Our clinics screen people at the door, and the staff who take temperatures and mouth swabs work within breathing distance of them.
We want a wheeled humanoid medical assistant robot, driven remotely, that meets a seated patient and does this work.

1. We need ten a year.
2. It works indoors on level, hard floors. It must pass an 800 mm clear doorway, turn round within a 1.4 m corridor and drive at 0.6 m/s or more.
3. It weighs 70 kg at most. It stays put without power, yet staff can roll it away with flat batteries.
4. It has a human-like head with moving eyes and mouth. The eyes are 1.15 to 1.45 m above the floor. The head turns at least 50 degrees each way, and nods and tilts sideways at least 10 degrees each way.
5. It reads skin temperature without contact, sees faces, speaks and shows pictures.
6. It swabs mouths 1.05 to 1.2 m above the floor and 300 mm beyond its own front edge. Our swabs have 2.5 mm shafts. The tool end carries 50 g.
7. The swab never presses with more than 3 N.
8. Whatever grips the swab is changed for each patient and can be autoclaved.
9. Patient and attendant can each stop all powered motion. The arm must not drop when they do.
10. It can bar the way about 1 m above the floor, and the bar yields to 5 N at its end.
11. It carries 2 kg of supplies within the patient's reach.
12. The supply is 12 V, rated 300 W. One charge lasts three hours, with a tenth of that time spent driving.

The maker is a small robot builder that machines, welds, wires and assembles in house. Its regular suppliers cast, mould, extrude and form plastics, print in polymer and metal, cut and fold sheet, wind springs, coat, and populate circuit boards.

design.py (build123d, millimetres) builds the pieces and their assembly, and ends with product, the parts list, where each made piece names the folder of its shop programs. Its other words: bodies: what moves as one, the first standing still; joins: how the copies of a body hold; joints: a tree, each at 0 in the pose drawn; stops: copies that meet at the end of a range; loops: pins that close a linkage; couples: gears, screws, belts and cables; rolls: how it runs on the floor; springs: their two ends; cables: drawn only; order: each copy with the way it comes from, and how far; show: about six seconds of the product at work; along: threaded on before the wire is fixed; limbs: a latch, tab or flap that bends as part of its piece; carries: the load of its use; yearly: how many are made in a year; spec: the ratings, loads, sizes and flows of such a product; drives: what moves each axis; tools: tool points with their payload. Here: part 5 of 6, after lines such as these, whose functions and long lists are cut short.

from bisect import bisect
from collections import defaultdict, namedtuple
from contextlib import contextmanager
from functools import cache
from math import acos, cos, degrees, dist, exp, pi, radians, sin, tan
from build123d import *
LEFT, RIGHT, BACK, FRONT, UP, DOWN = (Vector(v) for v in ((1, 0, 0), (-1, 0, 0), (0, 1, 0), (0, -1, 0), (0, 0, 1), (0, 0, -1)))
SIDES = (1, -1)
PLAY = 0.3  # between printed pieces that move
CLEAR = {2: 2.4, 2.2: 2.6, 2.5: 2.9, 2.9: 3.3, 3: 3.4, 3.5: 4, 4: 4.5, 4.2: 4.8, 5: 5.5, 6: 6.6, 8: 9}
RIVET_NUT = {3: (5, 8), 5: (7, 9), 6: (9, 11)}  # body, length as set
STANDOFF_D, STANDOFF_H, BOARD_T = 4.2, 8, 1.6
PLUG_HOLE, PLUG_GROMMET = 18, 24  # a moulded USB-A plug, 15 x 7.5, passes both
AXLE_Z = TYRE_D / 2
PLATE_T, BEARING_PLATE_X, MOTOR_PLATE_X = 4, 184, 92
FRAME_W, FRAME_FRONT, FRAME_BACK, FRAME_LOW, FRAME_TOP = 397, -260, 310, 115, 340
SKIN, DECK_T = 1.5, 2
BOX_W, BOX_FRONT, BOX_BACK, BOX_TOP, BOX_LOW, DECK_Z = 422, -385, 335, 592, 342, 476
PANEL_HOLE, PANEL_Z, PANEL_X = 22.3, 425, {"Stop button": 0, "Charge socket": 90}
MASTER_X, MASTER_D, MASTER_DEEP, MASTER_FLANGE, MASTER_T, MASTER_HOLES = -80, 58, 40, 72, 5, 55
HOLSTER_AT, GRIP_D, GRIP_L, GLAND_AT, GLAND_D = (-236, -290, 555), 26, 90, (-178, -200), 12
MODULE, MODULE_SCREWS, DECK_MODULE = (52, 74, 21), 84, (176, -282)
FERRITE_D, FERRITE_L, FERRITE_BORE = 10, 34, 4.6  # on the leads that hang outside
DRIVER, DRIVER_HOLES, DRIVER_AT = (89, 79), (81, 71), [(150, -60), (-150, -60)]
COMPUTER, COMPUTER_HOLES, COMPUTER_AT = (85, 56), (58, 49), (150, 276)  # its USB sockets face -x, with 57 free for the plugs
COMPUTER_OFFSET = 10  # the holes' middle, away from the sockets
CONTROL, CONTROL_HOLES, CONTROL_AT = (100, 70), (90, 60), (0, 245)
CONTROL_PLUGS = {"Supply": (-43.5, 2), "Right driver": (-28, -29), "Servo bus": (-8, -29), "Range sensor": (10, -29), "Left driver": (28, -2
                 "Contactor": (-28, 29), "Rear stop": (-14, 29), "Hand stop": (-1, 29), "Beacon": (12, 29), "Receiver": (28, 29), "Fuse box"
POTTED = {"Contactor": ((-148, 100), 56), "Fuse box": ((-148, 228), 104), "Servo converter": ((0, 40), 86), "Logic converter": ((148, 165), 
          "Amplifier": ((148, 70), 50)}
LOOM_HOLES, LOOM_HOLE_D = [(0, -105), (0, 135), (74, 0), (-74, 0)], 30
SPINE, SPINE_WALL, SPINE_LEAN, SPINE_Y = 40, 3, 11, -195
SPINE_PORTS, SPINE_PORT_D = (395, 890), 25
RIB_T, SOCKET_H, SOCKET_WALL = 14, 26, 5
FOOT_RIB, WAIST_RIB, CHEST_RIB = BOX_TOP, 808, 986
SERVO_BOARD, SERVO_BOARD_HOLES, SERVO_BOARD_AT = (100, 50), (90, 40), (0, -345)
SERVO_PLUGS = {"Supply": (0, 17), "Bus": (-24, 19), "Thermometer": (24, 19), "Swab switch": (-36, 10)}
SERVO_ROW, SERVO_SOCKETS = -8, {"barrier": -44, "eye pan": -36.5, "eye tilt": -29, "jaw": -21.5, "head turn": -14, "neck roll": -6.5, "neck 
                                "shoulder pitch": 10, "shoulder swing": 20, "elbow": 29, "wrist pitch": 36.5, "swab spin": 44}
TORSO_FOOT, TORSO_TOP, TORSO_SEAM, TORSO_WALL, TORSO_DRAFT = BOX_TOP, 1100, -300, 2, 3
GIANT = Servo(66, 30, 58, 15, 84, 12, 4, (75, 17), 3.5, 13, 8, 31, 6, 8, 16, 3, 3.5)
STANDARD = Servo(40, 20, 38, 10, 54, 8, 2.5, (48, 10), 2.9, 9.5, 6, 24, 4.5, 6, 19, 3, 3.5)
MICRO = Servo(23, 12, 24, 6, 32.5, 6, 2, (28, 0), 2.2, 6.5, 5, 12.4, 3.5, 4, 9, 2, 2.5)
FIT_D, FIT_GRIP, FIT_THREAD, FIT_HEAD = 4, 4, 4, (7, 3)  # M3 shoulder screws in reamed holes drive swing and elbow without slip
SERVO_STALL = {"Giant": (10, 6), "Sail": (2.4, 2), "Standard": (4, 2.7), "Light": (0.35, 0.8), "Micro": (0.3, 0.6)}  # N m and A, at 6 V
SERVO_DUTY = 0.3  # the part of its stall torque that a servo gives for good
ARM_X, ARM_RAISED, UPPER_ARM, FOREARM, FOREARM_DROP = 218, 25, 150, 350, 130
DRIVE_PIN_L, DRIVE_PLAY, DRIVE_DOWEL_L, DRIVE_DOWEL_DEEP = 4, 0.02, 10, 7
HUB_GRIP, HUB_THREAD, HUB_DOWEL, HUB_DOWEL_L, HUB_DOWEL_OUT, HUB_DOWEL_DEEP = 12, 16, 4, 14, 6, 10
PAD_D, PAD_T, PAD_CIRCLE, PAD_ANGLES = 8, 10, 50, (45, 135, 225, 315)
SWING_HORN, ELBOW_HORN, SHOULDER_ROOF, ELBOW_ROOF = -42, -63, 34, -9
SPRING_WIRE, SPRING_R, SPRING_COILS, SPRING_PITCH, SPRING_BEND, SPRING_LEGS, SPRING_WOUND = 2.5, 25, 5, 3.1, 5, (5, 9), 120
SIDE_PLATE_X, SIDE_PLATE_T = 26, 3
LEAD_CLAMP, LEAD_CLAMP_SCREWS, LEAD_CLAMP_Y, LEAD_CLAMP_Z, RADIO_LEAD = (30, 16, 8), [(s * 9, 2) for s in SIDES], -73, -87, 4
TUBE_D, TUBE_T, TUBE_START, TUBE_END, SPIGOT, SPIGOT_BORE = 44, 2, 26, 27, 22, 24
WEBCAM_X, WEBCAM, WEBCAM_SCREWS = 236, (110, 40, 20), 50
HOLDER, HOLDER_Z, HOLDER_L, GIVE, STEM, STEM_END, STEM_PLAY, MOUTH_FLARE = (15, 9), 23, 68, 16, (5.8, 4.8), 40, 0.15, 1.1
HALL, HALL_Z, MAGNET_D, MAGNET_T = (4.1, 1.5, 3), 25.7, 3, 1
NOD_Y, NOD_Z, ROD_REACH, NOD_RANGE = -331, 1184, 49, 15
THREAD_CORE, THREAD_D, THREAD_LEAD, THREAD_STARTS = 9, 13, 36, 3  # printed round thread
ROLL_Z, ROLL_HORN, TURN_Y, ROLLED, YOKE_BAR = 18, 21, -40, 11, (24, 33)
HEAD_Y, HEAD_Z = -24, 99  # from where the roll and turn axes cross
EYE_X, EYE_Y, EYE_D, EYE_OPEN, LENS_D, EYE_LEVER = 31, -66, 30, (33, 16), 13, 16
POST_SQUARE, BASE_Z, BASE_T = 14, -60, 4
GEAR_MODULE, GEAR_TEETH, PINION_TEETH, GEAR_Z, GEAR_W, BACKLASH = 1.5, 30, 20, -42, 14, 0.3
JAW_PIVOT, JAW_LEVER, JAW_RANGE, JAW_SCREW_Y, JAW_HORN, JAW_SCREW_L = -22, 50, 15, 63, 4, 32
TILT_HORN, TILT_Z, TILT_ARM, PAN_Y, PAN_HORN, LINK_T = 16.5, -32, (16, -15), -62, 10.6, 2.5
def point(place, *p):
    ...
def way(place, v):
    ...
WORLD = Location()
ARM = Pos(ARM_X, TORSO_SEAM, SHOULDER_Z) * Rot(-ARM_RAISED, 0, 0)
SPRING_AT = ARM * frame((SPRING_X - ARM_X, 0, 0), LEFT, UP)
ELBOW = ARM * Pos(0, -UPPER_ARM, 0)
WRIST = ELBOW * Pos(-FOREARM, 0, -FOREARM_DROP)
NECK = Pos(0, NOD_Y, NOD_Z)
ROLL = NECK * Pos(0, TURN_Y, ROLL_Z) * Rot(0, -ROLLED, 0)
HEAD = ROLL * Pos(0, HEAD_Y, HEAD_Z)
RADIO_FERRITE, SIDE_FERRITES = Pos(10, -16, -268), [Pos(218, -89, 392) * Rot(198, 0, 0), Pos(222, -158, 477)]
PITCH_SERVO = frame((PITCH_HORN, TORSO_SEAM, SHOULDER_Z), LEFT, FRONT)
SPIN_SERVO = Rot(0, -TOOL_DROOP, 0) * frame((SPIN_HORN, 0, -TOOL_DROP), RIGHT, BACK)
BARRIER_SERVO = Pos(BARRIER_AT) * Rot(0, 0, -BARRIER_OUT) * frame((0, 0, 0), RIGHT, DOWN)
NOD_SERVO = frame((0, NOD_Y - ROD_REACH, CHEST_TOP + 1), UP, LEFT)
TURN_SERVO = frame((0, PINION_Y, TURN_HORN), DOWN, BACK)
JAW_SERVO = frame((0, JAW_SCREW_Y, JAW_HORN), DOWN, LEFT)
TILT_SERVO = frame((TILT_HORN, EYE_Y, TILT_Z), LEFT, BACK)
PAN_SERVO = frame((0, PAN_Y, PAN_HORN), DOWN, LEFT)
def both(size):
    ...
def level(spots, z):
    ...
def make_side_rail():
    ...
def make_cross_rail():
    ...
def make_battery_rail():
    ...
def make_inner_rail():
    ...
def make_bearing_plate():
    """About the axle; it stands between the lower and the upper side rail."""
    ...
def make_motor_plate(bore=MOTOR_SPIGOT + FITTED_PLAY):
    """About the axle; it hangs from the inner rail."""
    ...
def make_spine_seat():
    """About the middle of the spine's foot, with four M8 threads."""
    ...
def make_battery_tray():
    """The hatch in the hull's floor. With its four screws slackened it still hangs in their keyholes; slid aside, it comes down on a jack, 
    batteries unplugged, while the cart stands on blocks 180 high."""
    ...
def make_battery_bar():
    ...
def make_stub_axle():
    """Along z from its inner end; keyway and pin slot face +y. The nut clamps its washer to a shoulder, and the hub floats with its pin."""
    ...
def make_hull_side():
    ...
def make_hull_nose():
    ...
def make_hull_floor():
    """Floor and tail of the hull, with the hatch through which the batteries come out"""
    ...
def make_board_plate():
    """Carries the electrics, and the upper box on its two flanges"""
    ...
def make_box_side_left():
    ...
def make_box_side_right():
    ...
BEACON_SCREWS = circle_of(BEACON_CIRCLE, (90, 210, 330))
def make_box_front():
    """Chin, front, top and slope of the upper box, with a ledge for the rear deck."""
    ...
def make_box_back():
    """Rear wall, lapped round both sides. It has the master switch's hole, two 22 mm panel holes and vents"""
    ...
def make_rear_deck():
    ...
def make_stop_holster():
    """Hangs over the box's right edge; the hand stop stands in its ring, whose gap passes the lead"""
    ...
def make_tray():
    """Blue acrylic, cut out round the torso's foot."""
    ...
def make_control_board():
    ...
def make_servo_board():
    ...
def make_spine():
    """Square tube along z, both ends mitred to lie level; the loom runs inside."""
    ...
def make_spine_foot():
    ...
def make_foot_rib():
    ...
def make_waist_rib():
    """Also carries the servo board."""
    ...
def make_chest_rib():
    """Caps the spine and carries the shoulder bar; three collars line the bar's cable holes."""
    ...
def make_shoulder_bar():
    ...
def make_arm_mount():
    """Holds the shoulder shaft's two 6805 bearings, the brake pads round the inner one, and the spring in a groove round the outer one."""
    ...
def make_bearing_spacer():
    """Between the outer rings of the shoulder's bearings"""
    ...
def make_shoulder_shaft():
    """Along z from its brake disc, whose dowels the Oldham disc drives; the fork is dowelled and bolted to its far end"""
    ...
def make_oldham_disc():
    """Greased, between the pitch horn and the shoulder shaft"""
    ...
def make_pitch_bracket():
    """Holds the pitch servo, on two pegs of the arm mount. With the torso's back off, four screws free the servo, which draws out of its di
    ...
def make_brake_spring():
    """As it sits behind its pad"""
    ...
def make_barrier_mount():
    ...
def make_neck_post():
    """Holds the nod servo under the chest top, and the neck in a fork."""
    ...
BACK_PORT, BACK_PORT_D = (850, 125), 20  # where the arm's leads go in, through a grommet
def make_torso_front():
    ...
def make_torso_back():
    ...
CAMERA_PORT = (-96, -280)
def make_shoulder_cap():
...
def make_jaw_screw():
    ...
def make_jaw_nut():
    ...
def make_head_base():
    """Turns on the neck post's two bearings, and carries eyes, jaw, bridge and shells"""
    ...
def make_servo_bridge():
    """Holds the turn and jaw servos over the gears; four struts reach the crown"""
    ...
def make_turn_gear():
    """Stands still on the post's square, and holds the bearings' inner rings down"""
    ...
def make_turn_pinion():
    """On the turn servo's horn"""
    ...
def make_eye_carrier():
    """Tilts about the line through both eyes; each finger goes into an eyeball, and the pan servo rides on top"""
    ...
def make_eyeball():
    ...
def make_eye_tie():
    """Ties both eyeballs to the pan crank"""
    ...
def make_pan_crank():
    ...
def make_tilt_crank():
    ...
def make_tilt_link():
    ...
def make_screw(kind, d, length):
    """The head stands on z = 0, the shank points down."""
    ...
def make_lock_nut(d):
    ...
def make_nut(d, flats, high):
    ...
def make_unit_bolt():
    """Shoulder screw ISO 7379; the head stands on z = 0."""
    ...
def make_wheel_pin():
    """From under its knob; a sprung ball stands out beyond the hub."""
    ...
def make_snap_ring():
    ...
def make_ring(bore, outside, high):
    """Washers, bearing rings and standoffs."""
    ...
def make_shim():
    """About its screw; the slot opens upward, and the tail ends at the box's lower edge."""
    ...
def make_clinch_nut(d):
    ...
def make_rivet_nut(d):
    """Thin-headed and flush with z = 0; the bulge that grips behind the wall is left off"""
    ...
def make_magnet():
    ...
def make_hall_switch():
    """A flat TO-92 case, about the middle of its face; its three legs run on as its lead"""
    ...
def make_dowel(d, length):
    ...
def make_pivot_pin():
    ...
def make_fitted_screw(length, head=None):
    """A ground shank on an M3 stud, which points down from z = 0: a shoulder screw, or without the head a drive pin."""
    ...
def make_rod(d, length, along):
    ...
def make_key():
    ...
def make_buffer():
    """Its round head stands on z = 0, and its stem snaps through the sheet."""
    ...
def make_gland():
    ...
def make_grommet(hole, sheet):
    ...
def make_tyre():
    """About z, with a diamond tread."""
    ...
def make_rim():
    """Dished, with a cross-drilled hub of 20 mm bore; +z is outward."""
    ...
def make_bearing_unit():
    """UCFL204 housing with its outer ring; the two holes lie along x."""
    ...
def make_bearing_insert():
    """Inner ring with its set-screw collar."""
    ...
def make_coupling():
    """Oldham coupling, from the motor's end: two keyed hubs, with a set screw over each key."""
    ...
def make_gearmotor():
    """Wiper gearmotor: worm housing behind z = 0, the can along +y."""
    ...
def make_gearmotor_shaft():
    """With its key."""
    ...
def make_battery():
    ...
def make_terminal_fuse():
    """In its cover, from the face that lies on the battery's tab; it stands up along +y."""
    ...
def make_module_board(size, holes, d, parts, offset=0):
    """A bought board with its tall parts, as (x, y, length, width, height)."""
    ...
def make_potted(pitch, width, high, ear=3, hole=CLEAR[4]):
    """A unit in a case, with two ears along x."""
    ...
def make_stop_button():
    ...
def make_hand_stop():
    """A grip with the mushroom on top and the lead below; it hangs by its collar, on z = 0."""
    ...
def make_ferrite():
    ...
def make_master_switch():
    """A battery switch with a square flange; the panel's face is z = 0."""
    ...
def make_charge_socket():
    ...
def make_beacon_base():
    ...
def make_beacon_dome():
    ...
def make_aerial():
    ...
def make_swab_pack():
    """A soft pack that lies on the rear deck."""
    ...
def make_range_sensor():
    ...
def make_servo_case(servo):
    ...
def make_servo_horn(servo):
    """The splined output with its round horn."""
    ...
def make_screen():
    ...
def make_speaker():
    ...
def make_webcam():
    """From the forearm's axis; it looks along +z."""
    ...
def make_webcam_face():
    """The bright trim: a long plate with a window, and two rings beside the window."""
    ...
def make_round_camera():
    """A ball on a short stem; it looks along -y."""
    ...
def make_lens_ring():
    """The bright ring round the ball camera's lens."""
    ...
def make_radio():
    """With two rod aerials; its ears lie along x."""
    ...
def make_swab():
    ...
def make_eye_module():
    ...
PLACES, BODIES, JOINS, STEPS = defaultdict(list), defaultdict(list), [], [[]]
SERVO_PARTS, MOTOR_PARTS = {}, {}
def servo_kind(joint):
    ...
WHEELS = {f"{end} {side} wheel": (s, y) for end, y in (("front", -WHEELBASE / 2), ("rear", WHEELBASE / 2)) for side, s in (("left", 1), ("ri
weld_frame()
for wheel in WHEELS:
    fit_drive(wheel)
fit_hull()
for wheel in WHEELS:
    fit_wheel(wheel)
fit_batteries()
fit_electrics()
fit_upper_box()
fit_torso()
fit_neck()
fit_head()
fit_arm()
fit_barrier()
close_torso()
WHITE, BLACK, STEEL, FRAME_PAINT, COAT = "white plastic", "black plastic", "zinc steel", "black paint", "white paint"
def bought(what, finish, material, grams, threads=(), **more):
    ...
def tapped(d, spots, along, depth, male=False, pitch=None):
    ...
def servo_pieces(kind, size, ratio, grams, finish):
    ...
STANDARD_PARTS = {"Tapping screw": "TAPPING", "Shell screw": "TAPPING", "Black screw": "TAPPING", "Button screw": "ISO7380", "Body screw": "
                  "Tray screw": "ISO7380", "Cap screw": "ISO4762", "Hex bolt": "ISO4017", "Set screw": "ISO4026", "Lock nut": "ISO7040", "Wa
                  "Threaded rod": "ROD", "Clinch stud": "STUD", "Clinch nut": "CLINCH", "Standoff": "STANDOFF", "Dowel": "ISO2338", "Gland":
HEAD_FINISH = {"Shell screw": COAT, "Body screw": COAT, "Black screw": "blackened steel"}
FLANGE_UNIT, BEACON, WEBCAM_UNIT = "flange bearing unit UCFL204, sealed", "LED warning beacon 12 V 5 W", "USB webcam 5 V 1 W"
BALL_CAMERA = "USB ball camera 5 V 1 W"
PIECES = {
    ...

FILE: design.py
    **{f"Rivet nut M{d}": bought(f"knurled rivet nut M{d}, thin head", STEEL, "steel", grams, tapped(d, [(0, 0, 0)], DOWN, RIVET_NUT[d][1]))
       for d, grams in ((3, 0.6), (5, 1.4), (6, 3))},
    # Grooved pins bite into nylon; their ridges are left off
    **{f"Grooved pin {size}": bought(f"grooved pin {size}, {kind}", "steel", "steel", grams) for size, kind, grams in (
        ("3x12", "ISO 8745, half-length grooves", 0.7), ("3x16", "ISO 8742, centre grooves", 0.9), ("3x20", "ISO 8742, centre grooves", 1.1),
        ("4x12", "ISO 8741, reverse half-length grooves", 1.2), ("4x80", "centre grooves", 7.9), ("5x16", "ISO 8745, half-length grooves", 2.5),
        ("5x24", "ISO 8742, centre grooves", 3.7))},
    "Pull dowel 8x15": bought("headed pin 8 f7 x 15, tapped for a puller", "steel", "steel", 6),
    "Shoulder screw": bought("shoulder screw 4 x 4, M3", "blackened steel", "steel", 1.4, tapped(3, [(0, 0, 0)], DOWN, FIT_THREAD, True)),
    "Drive pin": bought("threaded locating pin 4 x 4, M3", "steel", "steel", 0.6, tapped(3, [(0, 0, 0)], DOWN, FIT_THREAD, True)),
    "Brake pad": bought("friction lining plug 8 x 10, friction 0.35", "#4a4038 plastic", "bakelite", 1),
    "Snap ring": bought("snap ring SW 25 for shafts, a spring clip 24 x 27 x 1.2", "blackened steel", "spring steel", 1.1, flexible=True),
    "Beacon base": bought(BEACON, BLACK, "ABS", 180, tapped(4, level(BEACON_SCREWS, 0), UP, 10)),
    "Beacon dome": bought(BEACON, "#8e1216 plastic", "PC", 90),
    "Aerial": bought("433 MHz receiver 5 V 0.05 W with whip aerial, M4 foot", BLACK, "steel", 20, tapped(4, [(0, 0, 0)], UP, 9)),
    "Range sensor": bought("infrared range sensor 5 V 0.2 W", BLACK, "ABS", 20),
    "Blue module": bought("vital-signs sensor module 5 V 0.5 W, USB", "#2456d6 plastic", "ABS", 60),
    "Swab pack": bought("soft pack of swabs and wipes", WHITE, "fabric", 150, prop=True),
    "Screen": bought("7 inch display 5 V 3 W with USB hub, 170 x 110", "#8fe6f2 plastic", "PC", 220),
    "Thermometer": bought("13 mm infrared thermometer sensor 5 V 0.01 W, I2C, 5 degree field, 0.5 C", BLACK, "PC", 3),
    "Speaker": bought("speaker 36 mm, 4 ohm 3 W", BLACK, "steel", 25),
    "Webcam": bought(WEBCAM_UNIT, BLACK, "ABS", 75, tapped(4, [(s * WEBCAM_SCREWS / 2, 0, TUBE_D / 2) for s in SIDES], UP, 10)),
    "Webcam face": bought(WEBCAM_UNIT, "aluminium", "ABS", 5),
    "Round camera": bought(BALL_CAMERA, BLACK, "ABS", 45, tapped(4, [(0, 0, 0)], UP, 7)),
    "Lens ring": bought(BALL_CAMERA, "chrome", "ABS", 0.3),
    "Eye camera": bought("13 mm camera module 5 V 0.5 W", BLACK, "PC", 2),
    "Radio": bought("two-aerial radio link module 5 V 2 W", "#23252e plastic", "ABS", 70),
    "Swab": bought("oral swab, shaft 2.5, snapped off at 43 mm", "#cfe8f5 plastic", "PP", 1),
    "Magnet": bought("samarium-cobalt disc magnet 3 x 1", "steel", "steel", 0.06),
    "Hall switch": bought("Hall switch 5 V 0.02 W, for either pole, open collector, flat TO-92", BLACK, "PBT-GF30", 0.1),
    "Shim": bought("slotted shim for M5, 14 x 22 x 0.8, picked to suit", "steel", "stainless steel 304", 1.6),
    "Wide washer": bought("wide washer 4.5 x 25 x 1.2", STEEL, "steel", 4),
    **servo_pieces("Giant", "giant", 450, 165, BLACK),
    **servo_pieces("Sail", "giant 270 degree", 300, 150, BLACK),
    **servo_pieces("Standard", "standard", 345, 65, BLACK),
    **servo_pieces("Light", "standard", 275, 43, BLACK),
    **servo_pieces("Micro", "micro", 260, 13, "#d4d4d8 plastic"),
    **{f"Bearing {size} {ring} ring": {"bought": f"BEARING {size}"} for size in (608, 6805) for ring in ("inner", "outer")},
}
for piece in PLACES:
    kind, _, size = piece.rpartition(" ")
    if kind in STANDARD_PARTS and piece not in PIECES:
        PIECES[piece] = {"bought": f"{STANDARD_PARTS[kind]} {size}", **({"finish": HEAD_FINISH[kind]} if kind in HEAD_FINISH else {})}


def copies(piece, shape):
    return [shape.moved(place) for place in PLACES[piece]]


if __name__ == "__main__":
    assembly = Compound(children=[
        *copies("Side rail", make_side_rail()),  # Side rail
        *copies("Battery rail", make_battery_rail()),  # Battery rail
        *copies("Cross rail", make_cross_rail()),  # Cross rail
        *copies("Bearing plate", make_bearing_plate()),  # Bearing plate
        *copies("Inner rail", make_inner_rail()),  # Inner rail
        *copies("Motor plate", make_motor_plate()),  # Motor plate
        *copies("Spine seat", make_spine_seat()),  # Spine seat
        *copies("Rivet nut M5", make_rivet_nut(5)),  # Rivet nut M5
        *copies("Rivet nut M6", make_rivet_nut(6)),  # Rivet nut M6
        *copies("Gearmotor", make_gearmotor()),  # Gearmotor
        *copies("Gearmotor shaft", make_gearmotor_shaft()),  # Gearmotor shaft
        *copies("Hex bolt M6x12", make_screw("ISO4017", 6, 12)),  # Hex bolt M6x12
        *copies("Oldham coupling", make_coupling()),  # Oldham coupling
        *copies("Flange bearing", make_bearing_unit()),  # Flange bearing
        *copies("Flange bearing insert", make_bearing_insert()),  # Flange bearing insert
        *copies("Unit bolt", make_unit_bolt()),  # Unit bolt
        *copies("Lock nut M10", make_lock_nut(10)),  # Lock nut M10
        *copies("Coupling key", make_key()),  # Coupling key
        *copies("Stub axle", make_stub_axle()),  # Stub axle
        *copies("Set screw M6x6", make_screw("ISO4026", 6, 6)),  # Set screw M6x6
        *copies("Set screw M6x12", make_screw("ISO4026", 6, 12)),  # Set screw M6x12
        *copies("Hull floor", make_hull_floor()),  # Hull floor
        *copies("Body screw M5x12", make_screw("ISO7380", 5, 12)),  # Body screw M5x12
        *copies("Hull nose", make_hull_nose()),  # Hull nose
        *copies("Hull side", make_hull_side()),  # Hull side
        *copies("Skirt buffer", make_buffer()),  # Skirt buffer
        *copies("Tyre", make_tyre()),  # Tyre
        *copies("Rim", make_rim()),  # Rim
        *copies("Washer M16", make_ring(17, 30, 3)),  # Washer M16
        *copies("Lock nut M16", make_lock_nut(16)),  # Lock nut M16
        *copies("Wheel pin", make_wheel_pin()),  # Wheel pin
        *copies("Battery tray", make_battery_tray()),  # Battery tray
        *copies("Clinch nut M6", make_clinch_nut(6)),  # Clinch nut M6
        *copies("Battery", make_battery()),  # Battery
        *copies("Terminal fuse 80 A", make_terminal_fuse()),  # Terminal fuse 80 A
        *copies("Button screw M5x10", make_screw("ISO7380", 5, 10)),  # Button screw M5x10
        *copies("Terminal fuse 15 A", make_terminal_fuse()),  # Terminal fuse 15 A
        *copies("Battery bar", make_battery_bar()),  # Battery bar
        *copies("Threaded rod M6x185", make_rod(6, 185, DOWN)),  # Threaded rod M6x185
        *copies("Lock nut M6", make_lock_nut(6)),  # Lock nut M6
        *copies("Button screw M6x16", make_screw("ISO7380", 6, 16)),  # Button screw M6x16
        *copies("Board plate", make_board_plate()),  # Board plate
        *copies("Clinch nut M5", make_clinch_nut(5)),  # Clinch nut M5
        *copies("Clinch nut M4", make_clinch_nut(4)),  # Clinch nut M4
        *copies("Standoff M3x8", make_ring(3, STANDOFF_D, STANDOFF_H)),  # Standoff M3x8
        *copies("Standoff M2.5x8", make_ring(2.5, STANDOFF_D, STANDOFF_H)),  # Standoff M2.5x8
        *copies("Grommet 30", make_grommet(LOOM_HOLE_D, DECK_T)),  # Grommet 30
        *copies("Motor driver", make_module_board(DRIVER, DRIVER_HOLES, 3.2, [(0, -32, 62, 12, 14), (0, 33, 30, 8, 10), (-14, 2, 16, 16, 20), (14, 2, 16, 16, 20)])),  # Motor driver
        *copies("Control board", make_control_board()),  # Control board
        *copies("Computer", make_module_board(COMPUTER, COMPUTER_HOLES, 2.7, [(33, 0, 19, 42, 15), (-10, 24, 50, 5, 8.5), (-8, -2, 15, 15, 6)], -COMPUTER_OFFSET)),  # Computer
        *copies("Cap screw M3x6", make_screw("ISO4762", 3, 6)),  # Cap screw M3x6
        *copies("Cap screw M2.5x6", make_screw("ISO4762", 2.5, 6)),  # Cap screw M2.5x6

        *copies("Contactor", make_potted(POTTED["Contactor"][1], 44, 52)),  # Contactor
        *copies("Fuse box", make_potted(POTTED["Fuse box"][1], 62, 36)),  # Fuse box
        *copies("Servo converter", make_potted(POTTED["Servo converter"][1], 74, 32)),  # Servo converter
        *copies("Logic converter", make_potted(POTTED["Logic converter"][1], 32, 18)),  # Logic converter
        *copies("Amplifier", make_potted(POTTED["Amplifier"][1], 30, 16)),  # Amplifier
        *copies("Button screw M4x8", make_screw("ISO7380", 4, 8)),  # Button screw M4x8
        *copies("Spine foot", make_spine_foot()),  # Spine foot
        *copies("Spine", make_spine()),  # Spine
        *copies("Cap screw M8x16", make_screw("ISO4762", 8, 16)),  # Cap screw M8x16
        *copies("Grommet 25", make_grommet(SPINE_PORT_D, SPINE_WALL)),  # Grommet 25
        *copies("Box front", make_box_front()),  # Box front
        *copies("Box side left", make_box_side_left()),  # Box side left
        *copies("Box side right", make_box_side_right()),  # Box side right
        *copies("Box back", make_box_back()),  # Box back
        *copies("Rivet nut M3", make_rivet_nut(3)),  # Rivet nut M3
        *copies("Beacon base", make_beacon_base()),  # Beacon base
        *copies("Beacon dome", make_beacon_dome()),  # Beacon dome
        *copies("Button screw M4x10", make_screw("ISO7380", 4, 10)),  # Button screw M4x10
        *copies("Clinch stud M4x10", make_rod(4, 10, UP)),  # Clinch stud M4x10
        *copies("Grommet 24", make_grommet(PLUG_GROMMET, SKIN)),  # Grommet 24
        *copies("Range sensor", make_range_sensor()),  # Range sensor
        *copies("Button screw M3x8", make_screw("ISO7380", 3, 8)),  # Button screw M3x8
        *copies("Stop button", make_stop_button()),  # Stop button
        *copies("Master switch", make_master_switch()),  # Master switch
        *copies("Charge socket", make_charge_socket()),  # Charge socket
        *copies("Panel nut", make_ring(22, 29, 6)),  # Panel nut
        *copies("Gland M12", make_gland()),  # Gland M12
        *copies("Gland nut", make_nut(GLAND_D, 17, 5)),  # Gland nut
        *copies("Shim", make_shim()),  # Shim
        *copies("Body screw M5x10", make_screw("ISO7380", 5, 10)),  # Body screw M5x10
        *copies("Stop holster", make_stop_holster()),  # Stop holster
        *copies("Button screw M3x10", make_screw("ISO7380", 3, 10)),  # Button screw M3x10
        *copies("Hand stop", make_hand_stop()),  # Hand stop
        *copies("Rear deck", make_rear_deck()),  # Rear deck
        *copies("Swab pack", make_swab_pack()),  # Swab pack
        *copies("Foot rib", make_foot_rib()),  # Foot rib
        *copies("Washer M5", make_ring(5.3, 10, 1)),  # Washer M5
        *copies("Waist rib", make_waist_rib()),  # Waist rib
        *copies("Servo board", make_servo_board()),  # Servo board
        *copies("Tapping screw 2.9x9.5", make_screw("TAPPING", 2.9, 9.5)),  # Tapping screw 2.9x9.5
        *copies("Chest rib", make_chest_rib()),  # Chest rib
        *copies("Shoulder bar", make_shoulder_bar()),  # Shoulder bar
        *copies("Tapping screw 4.2x16", make_screw("TAPPING", 4.2, 16)),  # Tapping screw 4.2x16
        *copies("Arm mount", make_arm_mount()),  # Arm mount
        *copies("Giant servo", make_servo_case(GIANT)),  # Giant servo
        *copies("Giant horn", make_servo_horn(GIANT)),  # Giant horn
        *copies("Tapping screw 3.5x13", make_screw("TAPPING", 3.5, 13)),  # Tapping screw 3.5x13
        *copies("Bearing 6805 outer ring", make_ring(29.2, 37, 7)),  # Bearing 6805 outer ring
        *copies("Bearing 6805 inner ring", make_ring(25, 28.8, 7)),  # Bearing 6805 inner ring
        *copies("Bearing spacer", make_bearing_spacer()),  # Bearing spacer
        *copies("Brake spring", make_brake_spring()),  # Brake spring
        *copies("Brake pad", make_rod(PAD_D, PAD_T, UP)),  # Brake pad
        *copies("Shoulder shaft", make_shoulder_shaft()),  # Shoulder shaft
        *copies("Dowel 4x14", make_dowel(HUB_DOWEL, HUB_DOWEL_L)),  # Dowel 4x14
        *copies("Dowel 4x10", make_dowel(FIT_D, DRIVE_DOWEL_L)),  # Dowel 4x10
        *copies("Snap ring", make_snap_ring()),  # Snap ring
        *copies("Pitch bracket", make_pitch_bracket()),  # Pitch bracket
        *copies("Oldham disc", make_oldham_disc()),  # Oldham disc
        *copies("Drive pin", make_fitted_screw(DRIVE_PIN_L)),  # Drive pin
        *copies("Barrier mount", make_barrier_mount()),  # Barrier mount
        *copies("Neck post", make_neck_post()),  # Neck post
        *copies("Cap screw M4x10", make_screw("ISO4762", 4, 10)),  # Cap screw M4x10
        *copies("Cap screw M4x16", make_screw("ISO4762", 4, 16)),  # Cap screw M4x16
        *copies("Sail servo", make_servo_case(GIANT)),  # Sail servo
        *copies("Sail horn", make_servo_horn(GIANT)),  # Sail horn
        *copies("Torso back", make_torso_back()),  # Torso back
        *copies("Grommet 20", make_grommet(BACK_PORT_D, TORSO_WALL)),  # Grommet 20
        *copies("Torso front", make_torso_front()),  # Torso front
        *copies("Shell screw 2.9x13", make_screw("TAPPING", 2.9, 13)),  # Shell screw 2.9x13
        *copies("Module cradle", make_module_cradle()),  # Module cradle
        *copies("Tapping screw 2.9x16", make_screw("TAPPING", 2.9, 16)),  # Tapping screw 2.9x16
        *copies("Blue module", make_potted(MODULE_SCREWS, MODULE[0], MODULE[2], hole=CLEAR[3])),  # Blue module
        *copies("Tray", make_tray()),  # Tray
        *copies("Tray screw M5x12", make_screw("ISO7380", 5, 12)),  # Tray screw M5x12
        *copies("Lock nut M5", make_lock_nut(5)),  # Lock nut M5
        *copies("Aerial", make_aerial()),  # Aerial
        *copies("Ferrite", make_ferrite()),  # Ferrite
        *copies("Shoulder cap", make_shoulder_cap()),  # Shoulder cap
        *copies("Tapping screw 2.9x13", make_screw("TAPPING", 2.9, 13)),  # Tapping screw 2.9x13
        *copies("Chest housing", make_chest_housing()),  # Chest housing
        *copies("Speaker", make_speaker()),  # Speaker
        *copies("Tapping screw 2.2x6.5", make_screw("TAPPING", 2.2, 6.5)),  # Tapping screw 2.2x6.5
        *copies("Screen", make_screen()),  # Screen
        *copies("Screen clamp", make_screen_clamp()),  # Screen clamp
        *copies("Tapping screw 2.9x25", make_screw("TAPPING", 2.9, 25)),  # Tapping screw 2.9x25
        *copies("Camera stand", make_camera_stand()),  # Camera stand
        *copies("Round camera", make_round_camera()),  # Round camera
        *copies("Lens ring", make_lens_ring()),  # Lens ring
        *copies("Nod screw", make_nod_screw()),  # Nod screw
        *copies("Neck sleeve", make_neck_sleeve()),  # Neck sleeve
        *copies("Neck rod", make_neck_rod()),  # Neck rod
        *copies("Nod block", make_nod_block()),  # Nod block
        *copies("Standard servo", make_servo_case(STANDARD)),  # Standard servo
        *copies("Standard horn", make_servo_horn(STANDARD)),  # Standard horn
        *copies("Grooved pin 5x16", make_dowel(5, 16)),  # Grooved pin 5x16
        *copies("Grooved pin 5x24", make_dowel(5, 24)),  # Grooved pin 5x24
        *copies("Roll yoke", make_roll_yoke()),  # Roll yoke
        *copies("Neck shroud", make_neck_shroud()),  # Neck shroud
        *copies("Head base", make_head_base()),  # Head base
        *copies("Micro servo", make_servo_case(MICRO)),  # Micro servo
        *copies("Micro horn", make_servo_horn(MICRO)),  # Micro horn
        *copies("Tilt crank", make_tilt_crank()),  # Tilt crank
        *copies("Cap screw M2x6", make_screw("ISO4762", 2, 6)),  # Cap screw M2x6
        *copies("Eye carrier", make_eye_carrier()),  # Eye carrier
        *copies("Grooved pin 3x20", make_dowel(3, 20)),  # Grooved pin 3x20
        *copies("Tilt link", make_tilt_link()),  # Tilt link
        *copies("Tapping screw 2.2x9.5", make_screw("TAPPING", 2.2, 9.5)),  # Tapping screw 2.2x9.5
        *copies("Eyeball", make_eyeball()),  # Eyeball
        *copies("Eye camera", make_eye_module()),  # Eye camera
        *copies("Grooved pin 3x16", make_dowel(3, 16)),  # Grooved pin 3x16
        *copies("Thermometer", make_eye_module()),  # Thermometer
        *copies("Eye tie", make_eye_tie()),  # Eye tie
        *copies("Pan crank", make_pan_crank()),  # Pan crank
        *copies("Turn gear", make_turn_gear()),  # Turn gear
        *copies("Servo bridge", make_servo_bridge()),  # Servo bridge
        *copies("Turn pinion", make_turn_pinion()),  # Turn pinion
        *copies("Light servo", make_servo_case(STANDARD)),  # Light servo
        *copies("Light horn", make_servo_horn(STANDARD)),  # Light horn
        *copies("Jaw screw", make_jaw_screw()),  # Jaw screw
        *copies("Jaw nut", make_jaw_nut()),  # Jaw nut
        *copies("Grooved pin 4x80", make_dowel(4, 80)),  # Grooved pin 4x80
        *copies("Grooved pin 4x12", make_dowel(4, 12)),  # Grooved pin 4x12
        *copies("Jaw hinge", make_jaw_hinge()),  # Jaw hinge
        *copies("Jaw", make_jaw()),  # Jaw
        *copies("Lower face", make_lower_face()),  # Lower face
        *copies("Face plate", make_face_plate()),  # Face plate
        *copies("Skull left", make_skull_left()),  # Skull left
        *copies("Skull right", make_skull_right()),  # Skull right
        *copies("Brow left", make_brow_left()),  # Brow left
        *copies("Brow right", make_brow_right()),  # Brow right
        *copies("Ear cover", make_ear_cover()),  # Ear cover
        *copies("Shoulder spring", make_shoulder_spring()),  # Shoulder spring
        *copies("Shoulder fork", make_shoulder_fork()),  # Shoulder fork
        *copies("Washer M8", make_ring(8.4, 16, 1.6)),  # Washer M8
        *copies("Button screw M8x25", make_screw("ISO7380", 8, 25)),  # Button screw M8x25
        *copies("Upper arm", make_upper_arm()),  # Upper arm
        *copies("Swing collar", make_swing_collar()),  # Swing collar
        *copies("Elbow collar", make_elbow_collar()),  # Elbow collar
        *copies("Drag spring", make_drag_spring()),  # Drag spring
        *copies("Tapping screw 2.9x19", make_screw("TAPPING", 2.9, 19)),  # Tapping screw 2.9x19
        *copies("Bearing 608 outer ring", make_ring(12.9, 22, 7)),  # Bearing 608 outer ring
        *copies("Bearing 608 inner ring", make_ring(8, 12.5, 7)),  # Bearing 608 inner ring
        *copies("Lead clamp", make_lead_clamp()),  # Lead clamp
        *copies("Black screw 2.9x9.5", make_screw("TAPPING", 2.9, 9.5)),  # Black screw 2.9x9.5
        *copies("Shoulder screw", make_fitted_screw(FIT_GRIP, FIT_HEAD)),  # Shoulder screw
        *copies("Pull dowel 8x15", make_pivot_pin()),  # Pull dowel 8x15
        *copies("Radio", make_radio()),  # Radio
        *copies("Elbow housing", make_elbow_housing()),  # Elbow housing
        *copies("Forearm tube", make_forearm_tube()),  # Forearm tube
        *copies("Webcam", make_webcam()),  # Webcam
        *copies("Webcam face", make_webcam_face()),  # Webcam face
        *copies("Wrist knuckle", make_wrist_knuckle()),  # Wrist knuckle
        *copies("Wrist dome", make_wrist_dome()),  # Wrist dome
        *copies("Grooved pin 3x12", make_dowel(3, 12)),  # Grooved pin 3x12
        *copies("Swab foot", make_swab_foot()),  # Swab foot
        *copies("Hall switch", make_hall_switch()),  # Hall switch
        *copies("Swab spring", make_swab_spring()),  # Swab spring
        *copies("Swab holder", make_swab_holder()),  # Swab holder
        *copies("Magnet", make_magnet()),  # Magnet
        *copies("Nut M3", make_nut(3, 5.5, 2.4)),  # Nut M3
        *copies("Set screw M3x6", make_screw("ISO4026", 3, 6)),  # Set screw M3x6
        *copies("Swab", make_swab()),  # Swab
        *copies("Barrier hub", make_barrier_hub()),  # Barrier hub
        *copies("Barrier strip", make_barrier_strip()),  # Barrier strip
        *copies("Wide washer", make_ring(4.5, 25, 1.2)),  # Wide washer
        *copies("Tapping screw 4.2x9.5", make_screw("TAPPING", 4.2, 9.5)),  # Tapping screw 4.2x9.5
    ])


# ======================================================================== Cables
RED_LEAD, DARK_LEAD, PALE_LEAD, WHITE_LEAD, BOND_LEAD = "red rubber", "black rubber", "light grey rubber", "white rubber", "green rubber"
LINK_FRAMES = {"cart": WORLD, "shoulder": ARM, "upper arm": ARM, "forearm": ELBOW, "wrist": WRIST, "swab": WRIST * SPIN_SERVO, "nod block": NECK, "neck": ROLL,
               **dict.fromkeys(("head", "eye carrier", "left eye", "right eye"), HEAD)}


def lead(d, finish, *route):
    """A smooth cable; the route names a body, and then the points on it in that link's frame."""
    bodies, at = [], []
    for item in route:
        if isinstance(item, str):
            body = item
        else:
            bodies.append(body)
            at.append(point(LINK_FRAMES[body], item))
    runs = [(b - a) / (b - a).length ** 2 for a, b in zip(at, at[1:])]
    ways = [(a + b).normalized() for a, b in zip([runs[0], *runs], [*runs, runs[-1]])]
    return {"d": d, "finish": finish, "through": [[body, list(p), list(w)] for body, p, w in zip(bodies, at, ways)]}


def in_ferrite(place):
    return [point(place, 0, 0, z) for z in (-FERRITE_L / 2 - 3, *both(FERRITE_L - 6), FERRITE_L / 2 + 3)]


def on_board(at, plug, z):
    return at[0] + plug[0], at[1] + plug[1], z + BOARD_T


def control(plug):
    return on_board(CONTROL_AT, CONTROL_PLUGS[plug], FRAME_TOP + STANDOFF_H)


def servo_plug(plug):
    return on_board(SERVO_BOARD_AT, SERVO_PLUGS.get(plug) or (SERVO_SOCKETS[plug], SERVO_ROW), WAIST_RIB + RIB_T + 4)


# Supply rails. Each battery is fused on its plus terminal, plugs into the fuse box, and from there passes one pole of the master switch to the other fuses.
# The socket charges both through diodes and 5 A fuses ahead of that switch, so the robot charges switched off; the return bar is bonded to the frame.
#   12 V drive, drive battery, 80 A, 10 mm2, XT90 plug (90 A), master switch (125 A), contactor (100 A a pole): 55 A at most, with every drive at its limit.
#     One pole has 50 A and 6 mm2 to the wheel drivers (40 A at most), the other 20 A and 2.5 mm2 to the servo converter.
#   6 V servos, servo converter, 30 A, 4 mm2: servo board. The servos draw 5 A at work, and 27 A if all of them stall; beyond 30 the converter shuts off.
#   12 V logic, logic battery, 15 A, 2.5 mm2, XT60 plug, then 7.5 A and 1 mm2: control board (0.7 A with beacon and contactor coil) and logic converter
#   5 V logic, logic converter, 5 A: computer (3 A with its USB), and from its supply pins the screen with its hub (1 A) and the amplifier (0.6 A)
# Loads and inputs
#   Wheel motors, 8 A rated, 17 A stalled: one 20 A channel each of the left and right driver, 2 x 2.5 mm2. The worms hold; no brakes, no encoders.
#     The drivers, on one serial bus (D8, D9) with a fault line (D7), limit each motor to 10 A for turning on the spot and to 3 A (100 N in all) on the straight,
#     ramp at 1 m/s2, and cut out after 0.3 s of stall; each motor has its own thermal cut-out. The wheels stay blocked while the arm is unfolded.
#   Twelve bus servos, 0.6 to 6 A stalled: each has a keyed plug at both ends of its lead, and its own fuse on the servo board; 3 x 0.5 mm2, the giants 0.75.
#     They wake limp and report where they stand, so the control board (D11) starts each move from there; they keep the set speed and torque themselves.
#   Rear stop and hand stop: in series with the contactor's coil, so either cuts wheels and servos; the control board reads them (D2), and unfolds the arm only
#     after the patient has tried the hand stop. The pads then hold the shoulder, and the drag collars swing and elbow.
#     A lost radio link halts the wheels, and the servos hold under power; the operator's own stop comes by the 433 MHz receiver.
#   Swab switch: by way of the servo board to D3. Pushed back 3 mm, or with the holder or the lead off, it halts the arm and draws it back. The arm
#     nears the mouth at 25 mm/s, so the 13 mm that are left last 0.5 s.
#   Each socket of the control board has its name printed, and a housing of its own; only the two drivers, which are alike, may change places.
#   Logic battery: control board A1. Drive battery: through the 1 A fuse to A6; the board calls the operator at 11.8 V, and parks arm and cart at 11.3.
#   Charger: its plug grounds the inhibit pin, which holds the contactor's transistor off and is read at A7.
#   Beacon: control board Q2. Range sensor: control board A0. Receiver: control board D12. Thermometer, in the right eye: I2C and 5 V, by way of the servo board.
#   Webcam, radio, deck module: computer's sockets. Eye camera, shoulder camera, waist module: the screen's USB hub. Speaker: amplifier.
CABLES = [
    # Drive battery to the fuse box, minus and plus; each battery's plug passes the grommet, so that the tray comes away
    lead(6.5, DARK_LEAD, "cart", (-76, -62, 280), (-77, -56, 301), (-78, -27, 321), (-78, -4, 342), (-85, 15, 385), (-105, 130, 400), (-132, 190, 400), (-135, 205, 378)),
    lead(6.5, RED_LEAD, "cart", (76, -55, 302), (60, -53, 322), (0, -42, 320), (-52, -12, 318), (-69, 3, 342), (-72, 30, 386), (-96, 135, 402), (-124, 190, 402),
         (-127, 205, 378)),
    # Logic battery to the fuse box, minus and plus
    lead(4, DARK_LEAD, "cart", (76, 62, 280), (77, 58, 305), (78, 27, 317), (77, 4, 342), (60, 60, 392), (-60, 180, 390), (-117, 215, 365)),
    lead(4, RED_LEAD, "cart", (-76, 55, 302), (-60, 53, 322), (0, 42, 320), (52, 12, 318), (69, -3, 342), (57, 42, 386), (-62, 172, 386), (-117, 207, 365)),
    # Fuse box to master switch and back, four cores
    lead(12, DARK_LEAD, "cart", (-165, 232, 378), (-147, 233, 407), (-110, 244, 426), (-85, 274, 425), (MASTER_X, BOX_BACK - MASTER_DEEP, PANEL_Z)),
    # Charge socket to the fuse box
    lead(6, DARK_LEAD, "cart", (90, 291, 425), (80, 255, 424), (-40, 245, 410), (-117, 250, 368)),
    # Fuse box to contactor, and on to both drivers and the servo converter
    lead(9, DARK_LEAD, "cart", (-168, 215, 378), (-167, 186, 407), (-163, 140, 411), (-158, 112, 394)),
    lead(8, DARK_LEAD, "cart", (-158, 88, 394), (-160, 60, 422), (-155, -60, 415), (-150, -92, 363.6)),
    lead(8, DARK_LEAD, "cart", (-140, 88, 394), (-120, 55, 428), (80, -50, 428), (140, -86, 405), (150, -92, 363.6)),
    lead(6, DARK_LEAD, "cart", (-126, 100, 368), (-90, 85, 364), (-37, 60, 358)),
    # Drivers to the wheel motors
    lead(7, DARK_LEAD, "cart", (128, -92, 363.6), (110, -100, 392), (40, -108, 385), (6, -105, 340), (20, -150, 300), (52, -198, 285)),
    lead(7, DARK_LEAD, "cart", (-128, -92, 363.6), (-110, -100, 392), (-40, -108, 385), (-6, -105, 340), (-20, -120, 295), (-45, -144, 270)),
    lead(7, DARK_LEAD, "cart", (172, -92, 363.6), (168, -65, 400), (100, 70, 400), (25, 125, 385), (6, 135, 340), (14, 145, 300), (30, 157, 275)),
    lead(7, DARK_LEAD, "cart", (-170, -92, 363.6), (-173, -59, 394), (-104, 33, 392), (-30, 118, 407), (-8, 134, 340), (-22, 165, 300), (-50, 198.6, 285)),
    # Fuse box to logic converter and control board; converter to computer; computer to control board and amplifier
    lead(4.5, DARK_LEAD, "cart", (-117, 226, 353), (-70, 195, 358), (60, 185, 358), (132, 175, 352)),
    lead(4, DARK_LEAD, "cart", (-117, 238, 352), (-79, 245, 363), control("Supply")),
    lead(3, DARK_LEAD, "cart", (-117, 256, 352), (-75, 260, 370), (-50, 261, 370), control("Fuse box")),
    lead(4, DARK_LEAD, "cart", (148, 182, 360), (150, 202, 380), (172, 236, 382), (178, 252, 358.1)),
    lead(4, DARK_LEAD, "cart", (107.5, 262, 354), (68, 262, 356), (56, 260, 385), (34, 252, 388), (34, 246, 366), (48, 245, 349.6)),
    lead(3.5, DARK_LEAD, "cart", (165, 252, 358.1), (164, 230, 388), (168, 110, 385), (155, 80, 358)),
    # Control board to both drivers, contactor coil, rear stop, beacon, range sensor and receiver
    lead(4, PALE_LEAD, "cart", control("Left driver"), (35, 205, 376), (112, 110, 378), (140, 0, 380), (150, -27, 359.6)),
    lead(4, PALE_LEAD, "cart", control("Right driver"), (-35, 200, 372), (-105, 70, 380), (-140, 0, 380), (-150, -27, 359.6)),
    lead(3, DARK_LEAD, "cart", control("Contactor"), (-42, 267, 378), (-100, 180, 369), (-135, 123, 360)),
    lead(3.5, DARK_LEAD, "cart", control("Rear stop"), (-12, 264, 385), (-4, 266, 420), (0, 291, 425)),
    lead(4, DARK_LEAD, "cart", control("Beacon"), (18, 245, 435), (100, 40, 445), (132, -66, 495), (142, -47, 548.6)),
    lead(3, DARK_LEAD, "cart", control("Range sensor"), (14, 190, 420), (24, 110, 442), (50, -100, 445), (35, -280, 425), (0, -329.6, 383.7)),
    lead(3, DARK_LEAD, "cart", control("Receiver"), (33, 250, 424), (61, 41, 453), (70, -145, 530), (70, -167, 592), (85, -180, 613), (112, -201, 600)),
    # Control board to the hand stop: about 1 m outside the gland, which lies in a coil on the tray
    lead(4, WHITE_LEAD, "cart", control("Hand stop"), (-4, 245, 435), (-100, 20, 455), (-168, -165, 500), (*GLAND_AT, 560), (*GLAND_AT, 584), (*GLAND_AT, 614),
         (-176, -222, 638), (-168, -270, 616), (-160, -335, 601), (-150, -385, 600), (-122, -420, 600), (-135, -458, 600), (-180, -448, 600), (-190, -405, 604),
         (-158, -385, 608), (-128, -415, 607), (-150, -452, 606), (-200, -458, 606), (-226, -425, 600), (-224, -365, 600), (-222, -328, 596), (-222, -316, 560),
         (-222, -335, 470), (-224, -335, 420), (-230, -310, 402), (*HOLSTER_AT[:2], 430), (*HOLSTER_AT[:2], HOLSTER_AT[2] - GRIP_L)),
    # Up the spine: servo supply, screen and its USB hub, servo bus
    lead(7, DARK_LEAD, "cart", (-10, 2, 360), (-12, -60, 388), (-5, -150, 389), (-5, -185, 397), (-9, -209, 422), (-8, -225, 500), (-8, -279, 780),
         (-8, -293, 852), (-6, -320, 887), (-8, -350, 886), (-3, -348, 860), (0, -332, 848), servo_plug("Supply")),
    lead(7, DARK_LEAD, "cart", (107.5, 276, 354), (66, 278, 357), (50, 280, 388), (58, 256, 418), (72, 190, 416), (40, 0, 408), (9, -149, 389), (3, -185, 397), (8, -213, 440), (7, -225, 500), (7, -279, 780),
         (3, -289, 861), (4, -319, 886), (19, -377, 919), (24, -421, 965), (25, -446, 1000), (26, -449, 1020)),
    lead(3.5, DARK_LEAD, "cart", control("Servo bus"), (-10, 190, 400), (4, -97, 413), (2, -188, 405), (-9, -209, 433), (-2, -216, 500), (0, -288, 780),
         (-1, -293, 852), (-1, -319, 880), (-14, -338, 864), servo_plug("Bus")),
    # Amplifier to the speaker, with its spare length in a loop before the belly
    lead(4, PALE_LEAD, "cart", (140, 55, 358), (107, 13, 380), (11, -145, 374), (-1, -182, 392), (2, -218, 418), (-2, -233, 499), (-1, -271, 780),
         (-3, -286, 864), (-5, -329, 895), (-54, -361, 903), (-86, -385, 905), (-98, -402, 888), (-108, -400, 825), (-128, -395, 726), (-107, -398, 699),
         (-81, -403, 711), (-65, -415, 808), (-37, -436, 913), (-10, -453, 937), (-1, -441, 959), (-9, -433, 970), (-25, -431, 973), (-39, -432, 968.5)),
    # Hub to the waist module and the shoulder camera
    lead(3.5, DARK_LEAD, "cart", (54, -449, 1020), (51, -440, 993), (58, -438, 970), (62, -443, 957), (64, -447, 944), (70, -428, 920), (100, -366, 852),
         (119.5, -339, 836)),
    lead(3, DARK_LEAD, "cart", (12, -449, 1020), (18, -441, 991), (23, -424, 977), (6, -395, 954), (-45, -352, 950), (-68, -324, 1000), (-82, -295, 1050),
         (*CAMERA_PORT, 1120), (-102, -280, 1150), (-123, -285, 1156)),
    # Computer to the deck module, with its spare length over the side
    lead(3, DARK_LEAD, "cart", (107.5, 276, 361), (70, 275, 366), (68, 262, 400), (88, 200, 440), (86, 41, 450), (72, -140, 528), (72, -163, 593), (99, -167, 603), (170, -173, 610),
         (224, -188, 582), (214, -150, 511), (216, -110, 448), *in_ferrite(SIDE_FERRITES[0]), (218, -89, 356), (219, -108, 356), (221, -145, 415), *in_ferrite(SIDE_FERRITES[1]),
         (221, -185, 550), (213, -225, 603), (190, -245, 604)),
    # Servo board to the servos in the chest: nod, shoulder pitch, barrier
    lead(2.5, DARK_LEAD, "cart", servo_plug("neck nod"), (16, -358, 875), (62, -338, 950), (70, -324, 1000), (70, -345, 1024), (64, -374, 1036), (51, -380, 1052)),
    lead(2.5, DARK_LEAD, "cart", servo_plug("shoulder pitch"), (24, -352, 870), (60, -325, 950), (66, -314, 1000), (48, -306, 1020), (42, -302, 1039), (51, -300, 1047)),
    lead(2.5, DARK_LEAD, "cart", servo_plug("barrier"), (-46, -350, 870), (-62, -322, 950), (-68, -312, 1000), (-90, -302, 1035), (-128, -300, 1042),
         (-152.7, -301, 1043)),
    # Servo board to the neck and head, each with a bow of slack in the chest: roll, turn, jaw, eye tilt, eye pan
    lead(2.5, DARK_LEAD, "cart", servo_plug("neck roll"), (-18, -348, 868), (-35, -300, 930), (0, -276, 998), (21, -272, 1022), (38, -274, 1048), (34, -279, 1076),
         (-1, -295, 1118), "nod block", (1, 17, -32), (0, -11, -24), (0, -14, -12)),
    lead(2.5, DARK_LEAD, "cart", servo_plug("head turn"), (-22, -349, 869), (-39, -298, 931), (-7, -269, 1001), (-35, -271, 1022), (-64, -273, 1048),
         (-58, -278, 1076), (-10, -296, 1118), "neck", (-20, 57, -5), "head", (-20, 57, -42), (-24, 58, 5), (-33, 44, 40), (-20, 22, 56), (-6, 20, 44)),
    lead(2.5, DARK_LEAD, "cart", servo_plug("jaw"), (-26, -348, 867), (-42, -301, 930), (3, -272, 1000), (35, -266, 1022), (64, -268, 1048),
         (58, -273, 1076), (8, -298, 1118), "neck", (21, 60, -5), "head", (20, 60, -42), (34, 64, -5), (44, 60, 30), (30, 63, 42)),
    lead(2.5, DARK_LEAD, "cart", servo_plug("eye tilt"), (-31, -350, 874), (-42, -305, 929), (-10, -263, 1007), (-37, -266, 1022), (-68, -268, 1048),
         (-61, -273, 1076), (-5, -288, 1123), "neck", (-20, 50, -7), "head", (-25, 57, -41), (-42, 48, -39), (-45, 0, -38), (-32, -43, -34), (-12.5, -54, -32)),
    lead(2.5, DARK_LEAD, "cart", servo_plug("eye pan"), (-38, -349, 868), (-48, -299, 929), (2, -260, 998), (-33, -262, 1022), (-60, -264, 1048),
         (-54, -269, 1076), (3, -287, 1118), "neck", (-23, 61, -5), "head", (-22, 62, -36), (-38, 60, -2), (-38, 0, 32), (-15, -40, 58), "eye carrier",
         (5, -62, 39.6)),
    # Hub to the eye camera; servo board to the thermometer
    lead(1.6, DARK_LEAD, "cart", (46, -449, 1020), (38, -440, 990), (34, -423, 972), (36, -380, 950), (36, -300, 953), (6, -266, 998), (36, -269, 1025),
         (66, -271, 1048), (60, -276, 1076), (14, -294, 1120), "neck", (25, 54, -9), "head", (15, 76, -33), (50, 39, -8), (34, -17, 16), "left eye",
         (36.3, -56, 1), (36, -73, 1)),
    lead(1.6, DARK_LEAD, "cart", servo_plug("Thermometer"), (28, -326, 862), (37, -292, 930), (-2, -265, 999), (-37, -275, 1020), (-66, -277, 1048), (-60, -282, 1077),
         (-13, -290, 1121), "neck", (-29, 58, -4), "head", (-24, 64, -48), (-49, 48, -19), (-29, -27, -9), "right eye", (-26, -54, 1), (-26, -73, 1)),
    # Servo board to the arm, in a loop at the flank that is long enough for the raised arm: swing, elbow, wrist pitch, swab spin
    lead(2.5, DARK_LEAD, "cart", servo_plug("shoulder swing"), (30, -345, 858), (60, -298, 860), (86, -270, 852), (118, -250, 832), (142, -256, 772), (172, -300, 744),
         (195, -375, 790), "upper arm", (8, -110, -215), (4, -92, -110), (-20, -66, -50), (-28, -64, -8), (-20, -66, 14), (-4, -62, 18), (0, -51, 17)),
    lead(2.5, DARK_LEAD, "cart", servo_plug("elbow"), (36, -345, 856), (55, -302, 858), (84, -266, 852), (114, -250, 832), (138, -256, 773), (167, -302, 743),
         (199, -377, 788), "upper arm", (11, -112, -214), (2, -100, -108), (-20, -90, -62), (-18, -90, -34), (-2, -102, -28), (0, -120, -28)),
    lead(2.5, DARK_LEAD, "cart", servo_plug("wrist pitch"), (42, -345, 858), (60, -299, 856), (87, -271, 848), (117, -253, 830), (140, -251, 768), (173, -299, 740),
         (205, -425, 778), "forearm", (5, 35, -217), (0, 4, -155), (-22, -3, -131), (-70, -4, -130), (-280, -5, -130), (-312, -5, -130), (-327, -6, -130),
         (-333, -7, -130)),
    lead(2.5, DARK_LEAD, "cart", servo_plug("swab spin"), (48, -345, 863), (52, -310, 848), (89, -264, 853), (115, -244, 831), (137, -256, 767), (168, -300, 739),
         (209, -426, 777), "forearm", (8, 37, -219), (6, 8, -156), (-22, 3, -133), (-120, 3, -131), (-182, 2, -133), (-196, 9, -149), (-202, 22, -176),
         (-222, 65, -245), (-262, 105, -322), (-316, 108, -331), (-356, 102, -318), (-372, 89, -291), (-341, 71, -254), (-352, 53, -217), "wrist",
         (2, 10, -51.2)),
    # Servo board to the swab switch, beside the spin servo's lead, with a bow of slack for the half turn
    lead(1.4, DARK_LEAD, "cart", servo_plug("Swab switch"), (-30, -333, 862), (10, -322, 874), (54, -300, 852), (88, -268, 855.5), (117, -246, 835), (141, -253, 771), (171, -297, 737),
         (212, -426, 775), "forearm", (10, 39, -220), (9, 6, -156), (-22, 6, -130), (-120, 6, -128), (-182, 4, -131), (-197, 12, -148), (-204, 25, -175),
         (-222, 67, -242), (-262, 107, -319), (-316, 110, -328), (-354, 104, -315), (-369, 91, -290), (-339, 73, -253), (-352, 56, -217), "wrist", (-12, 22, -74),
         "swab", (0, 26, -4), (0, 17, 4), (0, 8.8, 5.5), (0, 6.1, 5.3), (0, 3, 6.8), (0, 1.5, 10.1), (0, 1.8, 12.5), (0, 1.6, HALL_Z - HALL[2] / 2)),
    # Computer to the webcam
    lead(3.5, DARK_LEAD, "cart", (107.5, 262, 361), (72, 261, 366), (74, 244, 398), (100, 190, 434), (100, 73, 447), (65, -134, 517), (69, -164, 594), (82, -161, 610), (112, -118, 600),
         (170, -128, 598), (188, -165, 624), (174, -222, 655), (163, -272, 708), "forearm", (-20, 72, -310), (-2, -1, -155), (-24, -6, -126), (-70, 2, -126),
         (-191, 4, -128), (-221, 6, -123), (-227, 1, -123), (-236, -20, -139.3)),
    # Computer to the radio, round the rear and up along the left flank
    lead(RADIO_LEAD, DARK_LEAD, "cart", (107.5, 290, 357), (72, 293, 358), (60, 312, 362), (60, 335, 364), (80, 360, 365), (150, 362, 368), (205, 350, 372), (220, 272, 385), (219, 128, 468),
         (216, -33, 547), (200, -118, 606), (160, -205, 650), (182, -258, 707), "upper arm", *in_ferrite(RADIO_FERRITE), (21, -66, -135),
         *[(SIDE_PLATE_X - RADIO_LEAD / 2, LEAD_CLAMP_Y, LEAD_CLAMP_Z + z) for z in (-22, -8, 8)], (21, -52, -62), (14, -10, -74), "shoulder", (8, 36, -62),
         (5, 44, 0), (-5, 38, 45), (-12, 20, 52)),
    # Return bar to the frame
    lead(3, BOND_LEAD, "cart", (-172, 200, 378), (-184, 202, 398), (-207, 224, 377), (-193, 224, 355), (-186, 225, 344.6)),
]


# ======================================================================== Motion
def hinge(name, on, moves, place, axis, limits=None, **more):
    return {"name": name, "type": "hinge", "on": on, "moves": moves, "at": list(place.position), "axis": list(way(place, axis)),
            **({"range": list(limits)} if limits else {}), **more}


def slide(name, on, moves, place, axis, limits):
    return {**hinge(name, on, moves, place, axis, limits), "type": "slide"}

def loop(a, b, place, axis, along=None):
    return {"between": [a, b], "at": list(place.position), "axis": list(way(place, axis)), **({"type": "slot", "along": list(way(place, along))} if along else {})}


def drive(joint, speed, gain=1, limit=None):
    """gain: from the servo to the joint; limit: the torque at the joint that is set in the servo."""
    stall = SERVO_STALL[servo_kind(joint)][0] * gain
    return {"joint": joint, "by": SERVO_PARTS[joint], "rated": round(SERVO_DUTY * stall, 2), "peak": limit or round(stall, 2), "speed": speed}


EYES = HEAD * Pos(0, EYE_Y, 0)
TILT_PIN = EYES * Pos(TILT_HORN + MICRO.grip + PLAY + LINK_T / 2, *TILT_ARM)
TIE_PIN = EYES * Pos(0, EYE_LEVER, 5 + PLAY + LINK_T / 2)
JAW_STROKE = JAW_LEVER * tan(radians(JAW_RANGE))
SPRING_TIPS = [point(SPRING_AT, SPRING_R, -SPRING_BEND, -SPRING_BEND - SPRING_LEGS[0]),
               point(SPRING_AT, SPRING_R, SPRING_BEND, SPRING_PITCH * SPRING_COILS + SPRING_BEND + SPRING_LEGS[1])]
UNFOLDED = {"elbow": -90}
SPIN = WRIST * SPIN_SERVO
JOINTS = [
    *[hinge(wheel, "cart", wheel, Pos(s * BEARING_PLATE_X, y, AXLE_Z), LEFT) for wheel, (s, y) in WHEELS.items()],
    hinge("shoulder pitch", "cart", "shoulder", PITCH_SERVO, DOWN, (-20 - ARM_RAISED, 90 - ARM_RAISED), after=UNFOLDED,
          holds_by=["Brake pad-1", "Shoulder shaft-1"]),
    hinge("shoulder swing", "shoulder", "upper arm", ARM, UP, (-30, 60), after=UNFOLDED,  # 45 each way of a middle that points 15 outward
          holds_by=["Swing collar-1", SERVO_PARTS["shoulder swing"][1]]),
    hinge("elbow", "upper arm", "forearm", ELBOW * Pos(0, 0, ELBOW_HORN), DOWN, (-90, 30), after={"shoulder swing": 40},
          holds_by=["Elbow collar-1", SERVO_PARTS["elbow"][1]]),
    hinge("wrist pitch", "forearm", "wrist", WRIST, BACK, (-45, 45)),
    hinge("swab spin", "wrist", "swab", SPIN, UP, (-90, 90)),
    slide("swab give", "swab", "swab holder", SPIN * Pos(0, 0, (HOLDER_Z + STEM_END) / 2), DOWN, (0, GIVE)),
    hinge("barrier", "cart", "barrier", BARRIER_SERVO, UP, (0, 90)),
    hinge("neck nod", "cart", "nod block", NECK, LEFT, (-NOD_RANGE, NOD_RANGE)),
    hinge("nod screw", "cart", "nod screw", NOD_SERVO, UP),
    slide("neck rod", "cart", "neck rod", NOD_SERVO * Pos(0, 0, 30), UP, (-ROD_STROKE, ROD_STROKE)),
    hinge("neck roll", "nod block", "neck", ROLL, BACK, (ROLLED - 15, ROLLED + 15)),
    hinge("head turn", "neck", "head", ROLL * Pos(0, 0, HEAD_Z + BASE_Z + 7), UP, (-60, 60)),
    hinge("turn pinion", "head", "pinion", HEAD * TURN_SERVO, DOWN),
    hinge("jaw", "head", "jaw", HEAD * Pos(0, 0, JAW_PIVOT), LEFT, (0, JAW_RANGE)),
    hinge("jaw screw", "head", "jaw screw", HEAD * JAW_SERVO, DOWN),
    slide("jaw nut", "head", "jaw nut", HEAD * JAW_SERVO * Pos(0, 0, JAW_HORN - JAW_PIVOT), DOWN, (0, JAW_STROKE)),
    hinge("eye tilt", "head", "eye carrier", EYES, LEFT, (-20, 20)),
    hinge("tilt crank", "head", "tilt crank", HEAD * TILT_SERVO, UP),
    hinge("tilt link", "tilt crank", "tilt link", TILT_PIN * Pos(0, 0, TILT_Z), LEFT),
    hinge("eye pan", "eye carrier", "pan crank", HEAD * PAN_SERVO, DOWN, (-20, 20)),
    hinge("eye tie", "pan crank", "eye tie", TIE_PIN * Pos(0, PAN_Y - EYE_Y, 0), UP),
    *[hinge(body, "eye carrier", body, EYES * Pos(s * EYE_X, 0, 0), UP) for s, body in ((1, "left eye"), (-1, "right eye"))],
]
LOOPS = [
    loop("nod block", "neck rod", NECK * Pos(0, -ROD_REACH, 0), LEFT, BACK),
    loop("jaw", "jaw nut", HEAD * Pos(0, JAW_LEVER, JAW_PIVOT), LEFT, BACK),
    loop("tilt link", "eye carrier", TILT_PIN, LEFT),
    *[loop("eye tie", body, TIE_PIN * Pos(s * EYE_X, 0, 0), UP) for s, body in ((1, "left eye"), (-1, "right eye"))],
]
COUPLES = [
    {"follows": "turn pinion", "drive": "head turn", "ratio": GEAR_TEETH / PINION_TEETH, "between": ["Turn pinion-1", "Turn gear-1"]},
    {"follows": "nod screw", "drive": "neck rod", "ratio": -360 / THREAD_LEAD, "between": ["Nod screw-1", "Neck rod-1"], "starts": THREAD_STARTS},
    {"follows": "jaw screw", "drive": "jaw nut", "ratio": -360 / THREAD_LEAD, "between": ["Jaw screw-1", "Jaw nut-1"], "starts": THREAD_STARTS},
]
# Peak is the motor's stall torque at the joint, or the limit set in its servo: the gears pass on 0.9 and the printed screws 0.6.
# A wheel's peak is what a jammed motor can give; its driver's limit of 10 A keeps it to 15 N m.
# The neck rod pushes with 100 N at most, the jaw shuts with 20 N, and the barrier gives way to 4 N at its tip.
SCREW_GAIN = 0.6 * 2 * pi / THREAD_LEAD
DRIVES = [
    *[{"joint": wheel, "by": MOTOR_PARTS[wheel], "rated": 12, "peak": 25, "speed": 240} for wheel in WHEELS],
    drive("shoulder pitch", 30, limit=4.5), drive("shoulder swing", 30, limit=4.5), drive("elbow", 30, limit=2.8),
    drive("wrist pitch", 45), drive("swab spin", 90), drive("barrier", 60, limit=1.6),
    drive("neck nod", 15, SCREW_GAIN * ROD_REACH, 4.9), drive("neck roll", 30, limit=2.8), drive("head turn", 45, 0.9 * GEAR_TEETH / PINION_TEETH),
    drive("jaw", 45, SCREW_GAIN * JAW_LEVER), drive("eye tilt", 120), drive("eye pan", 120),
]
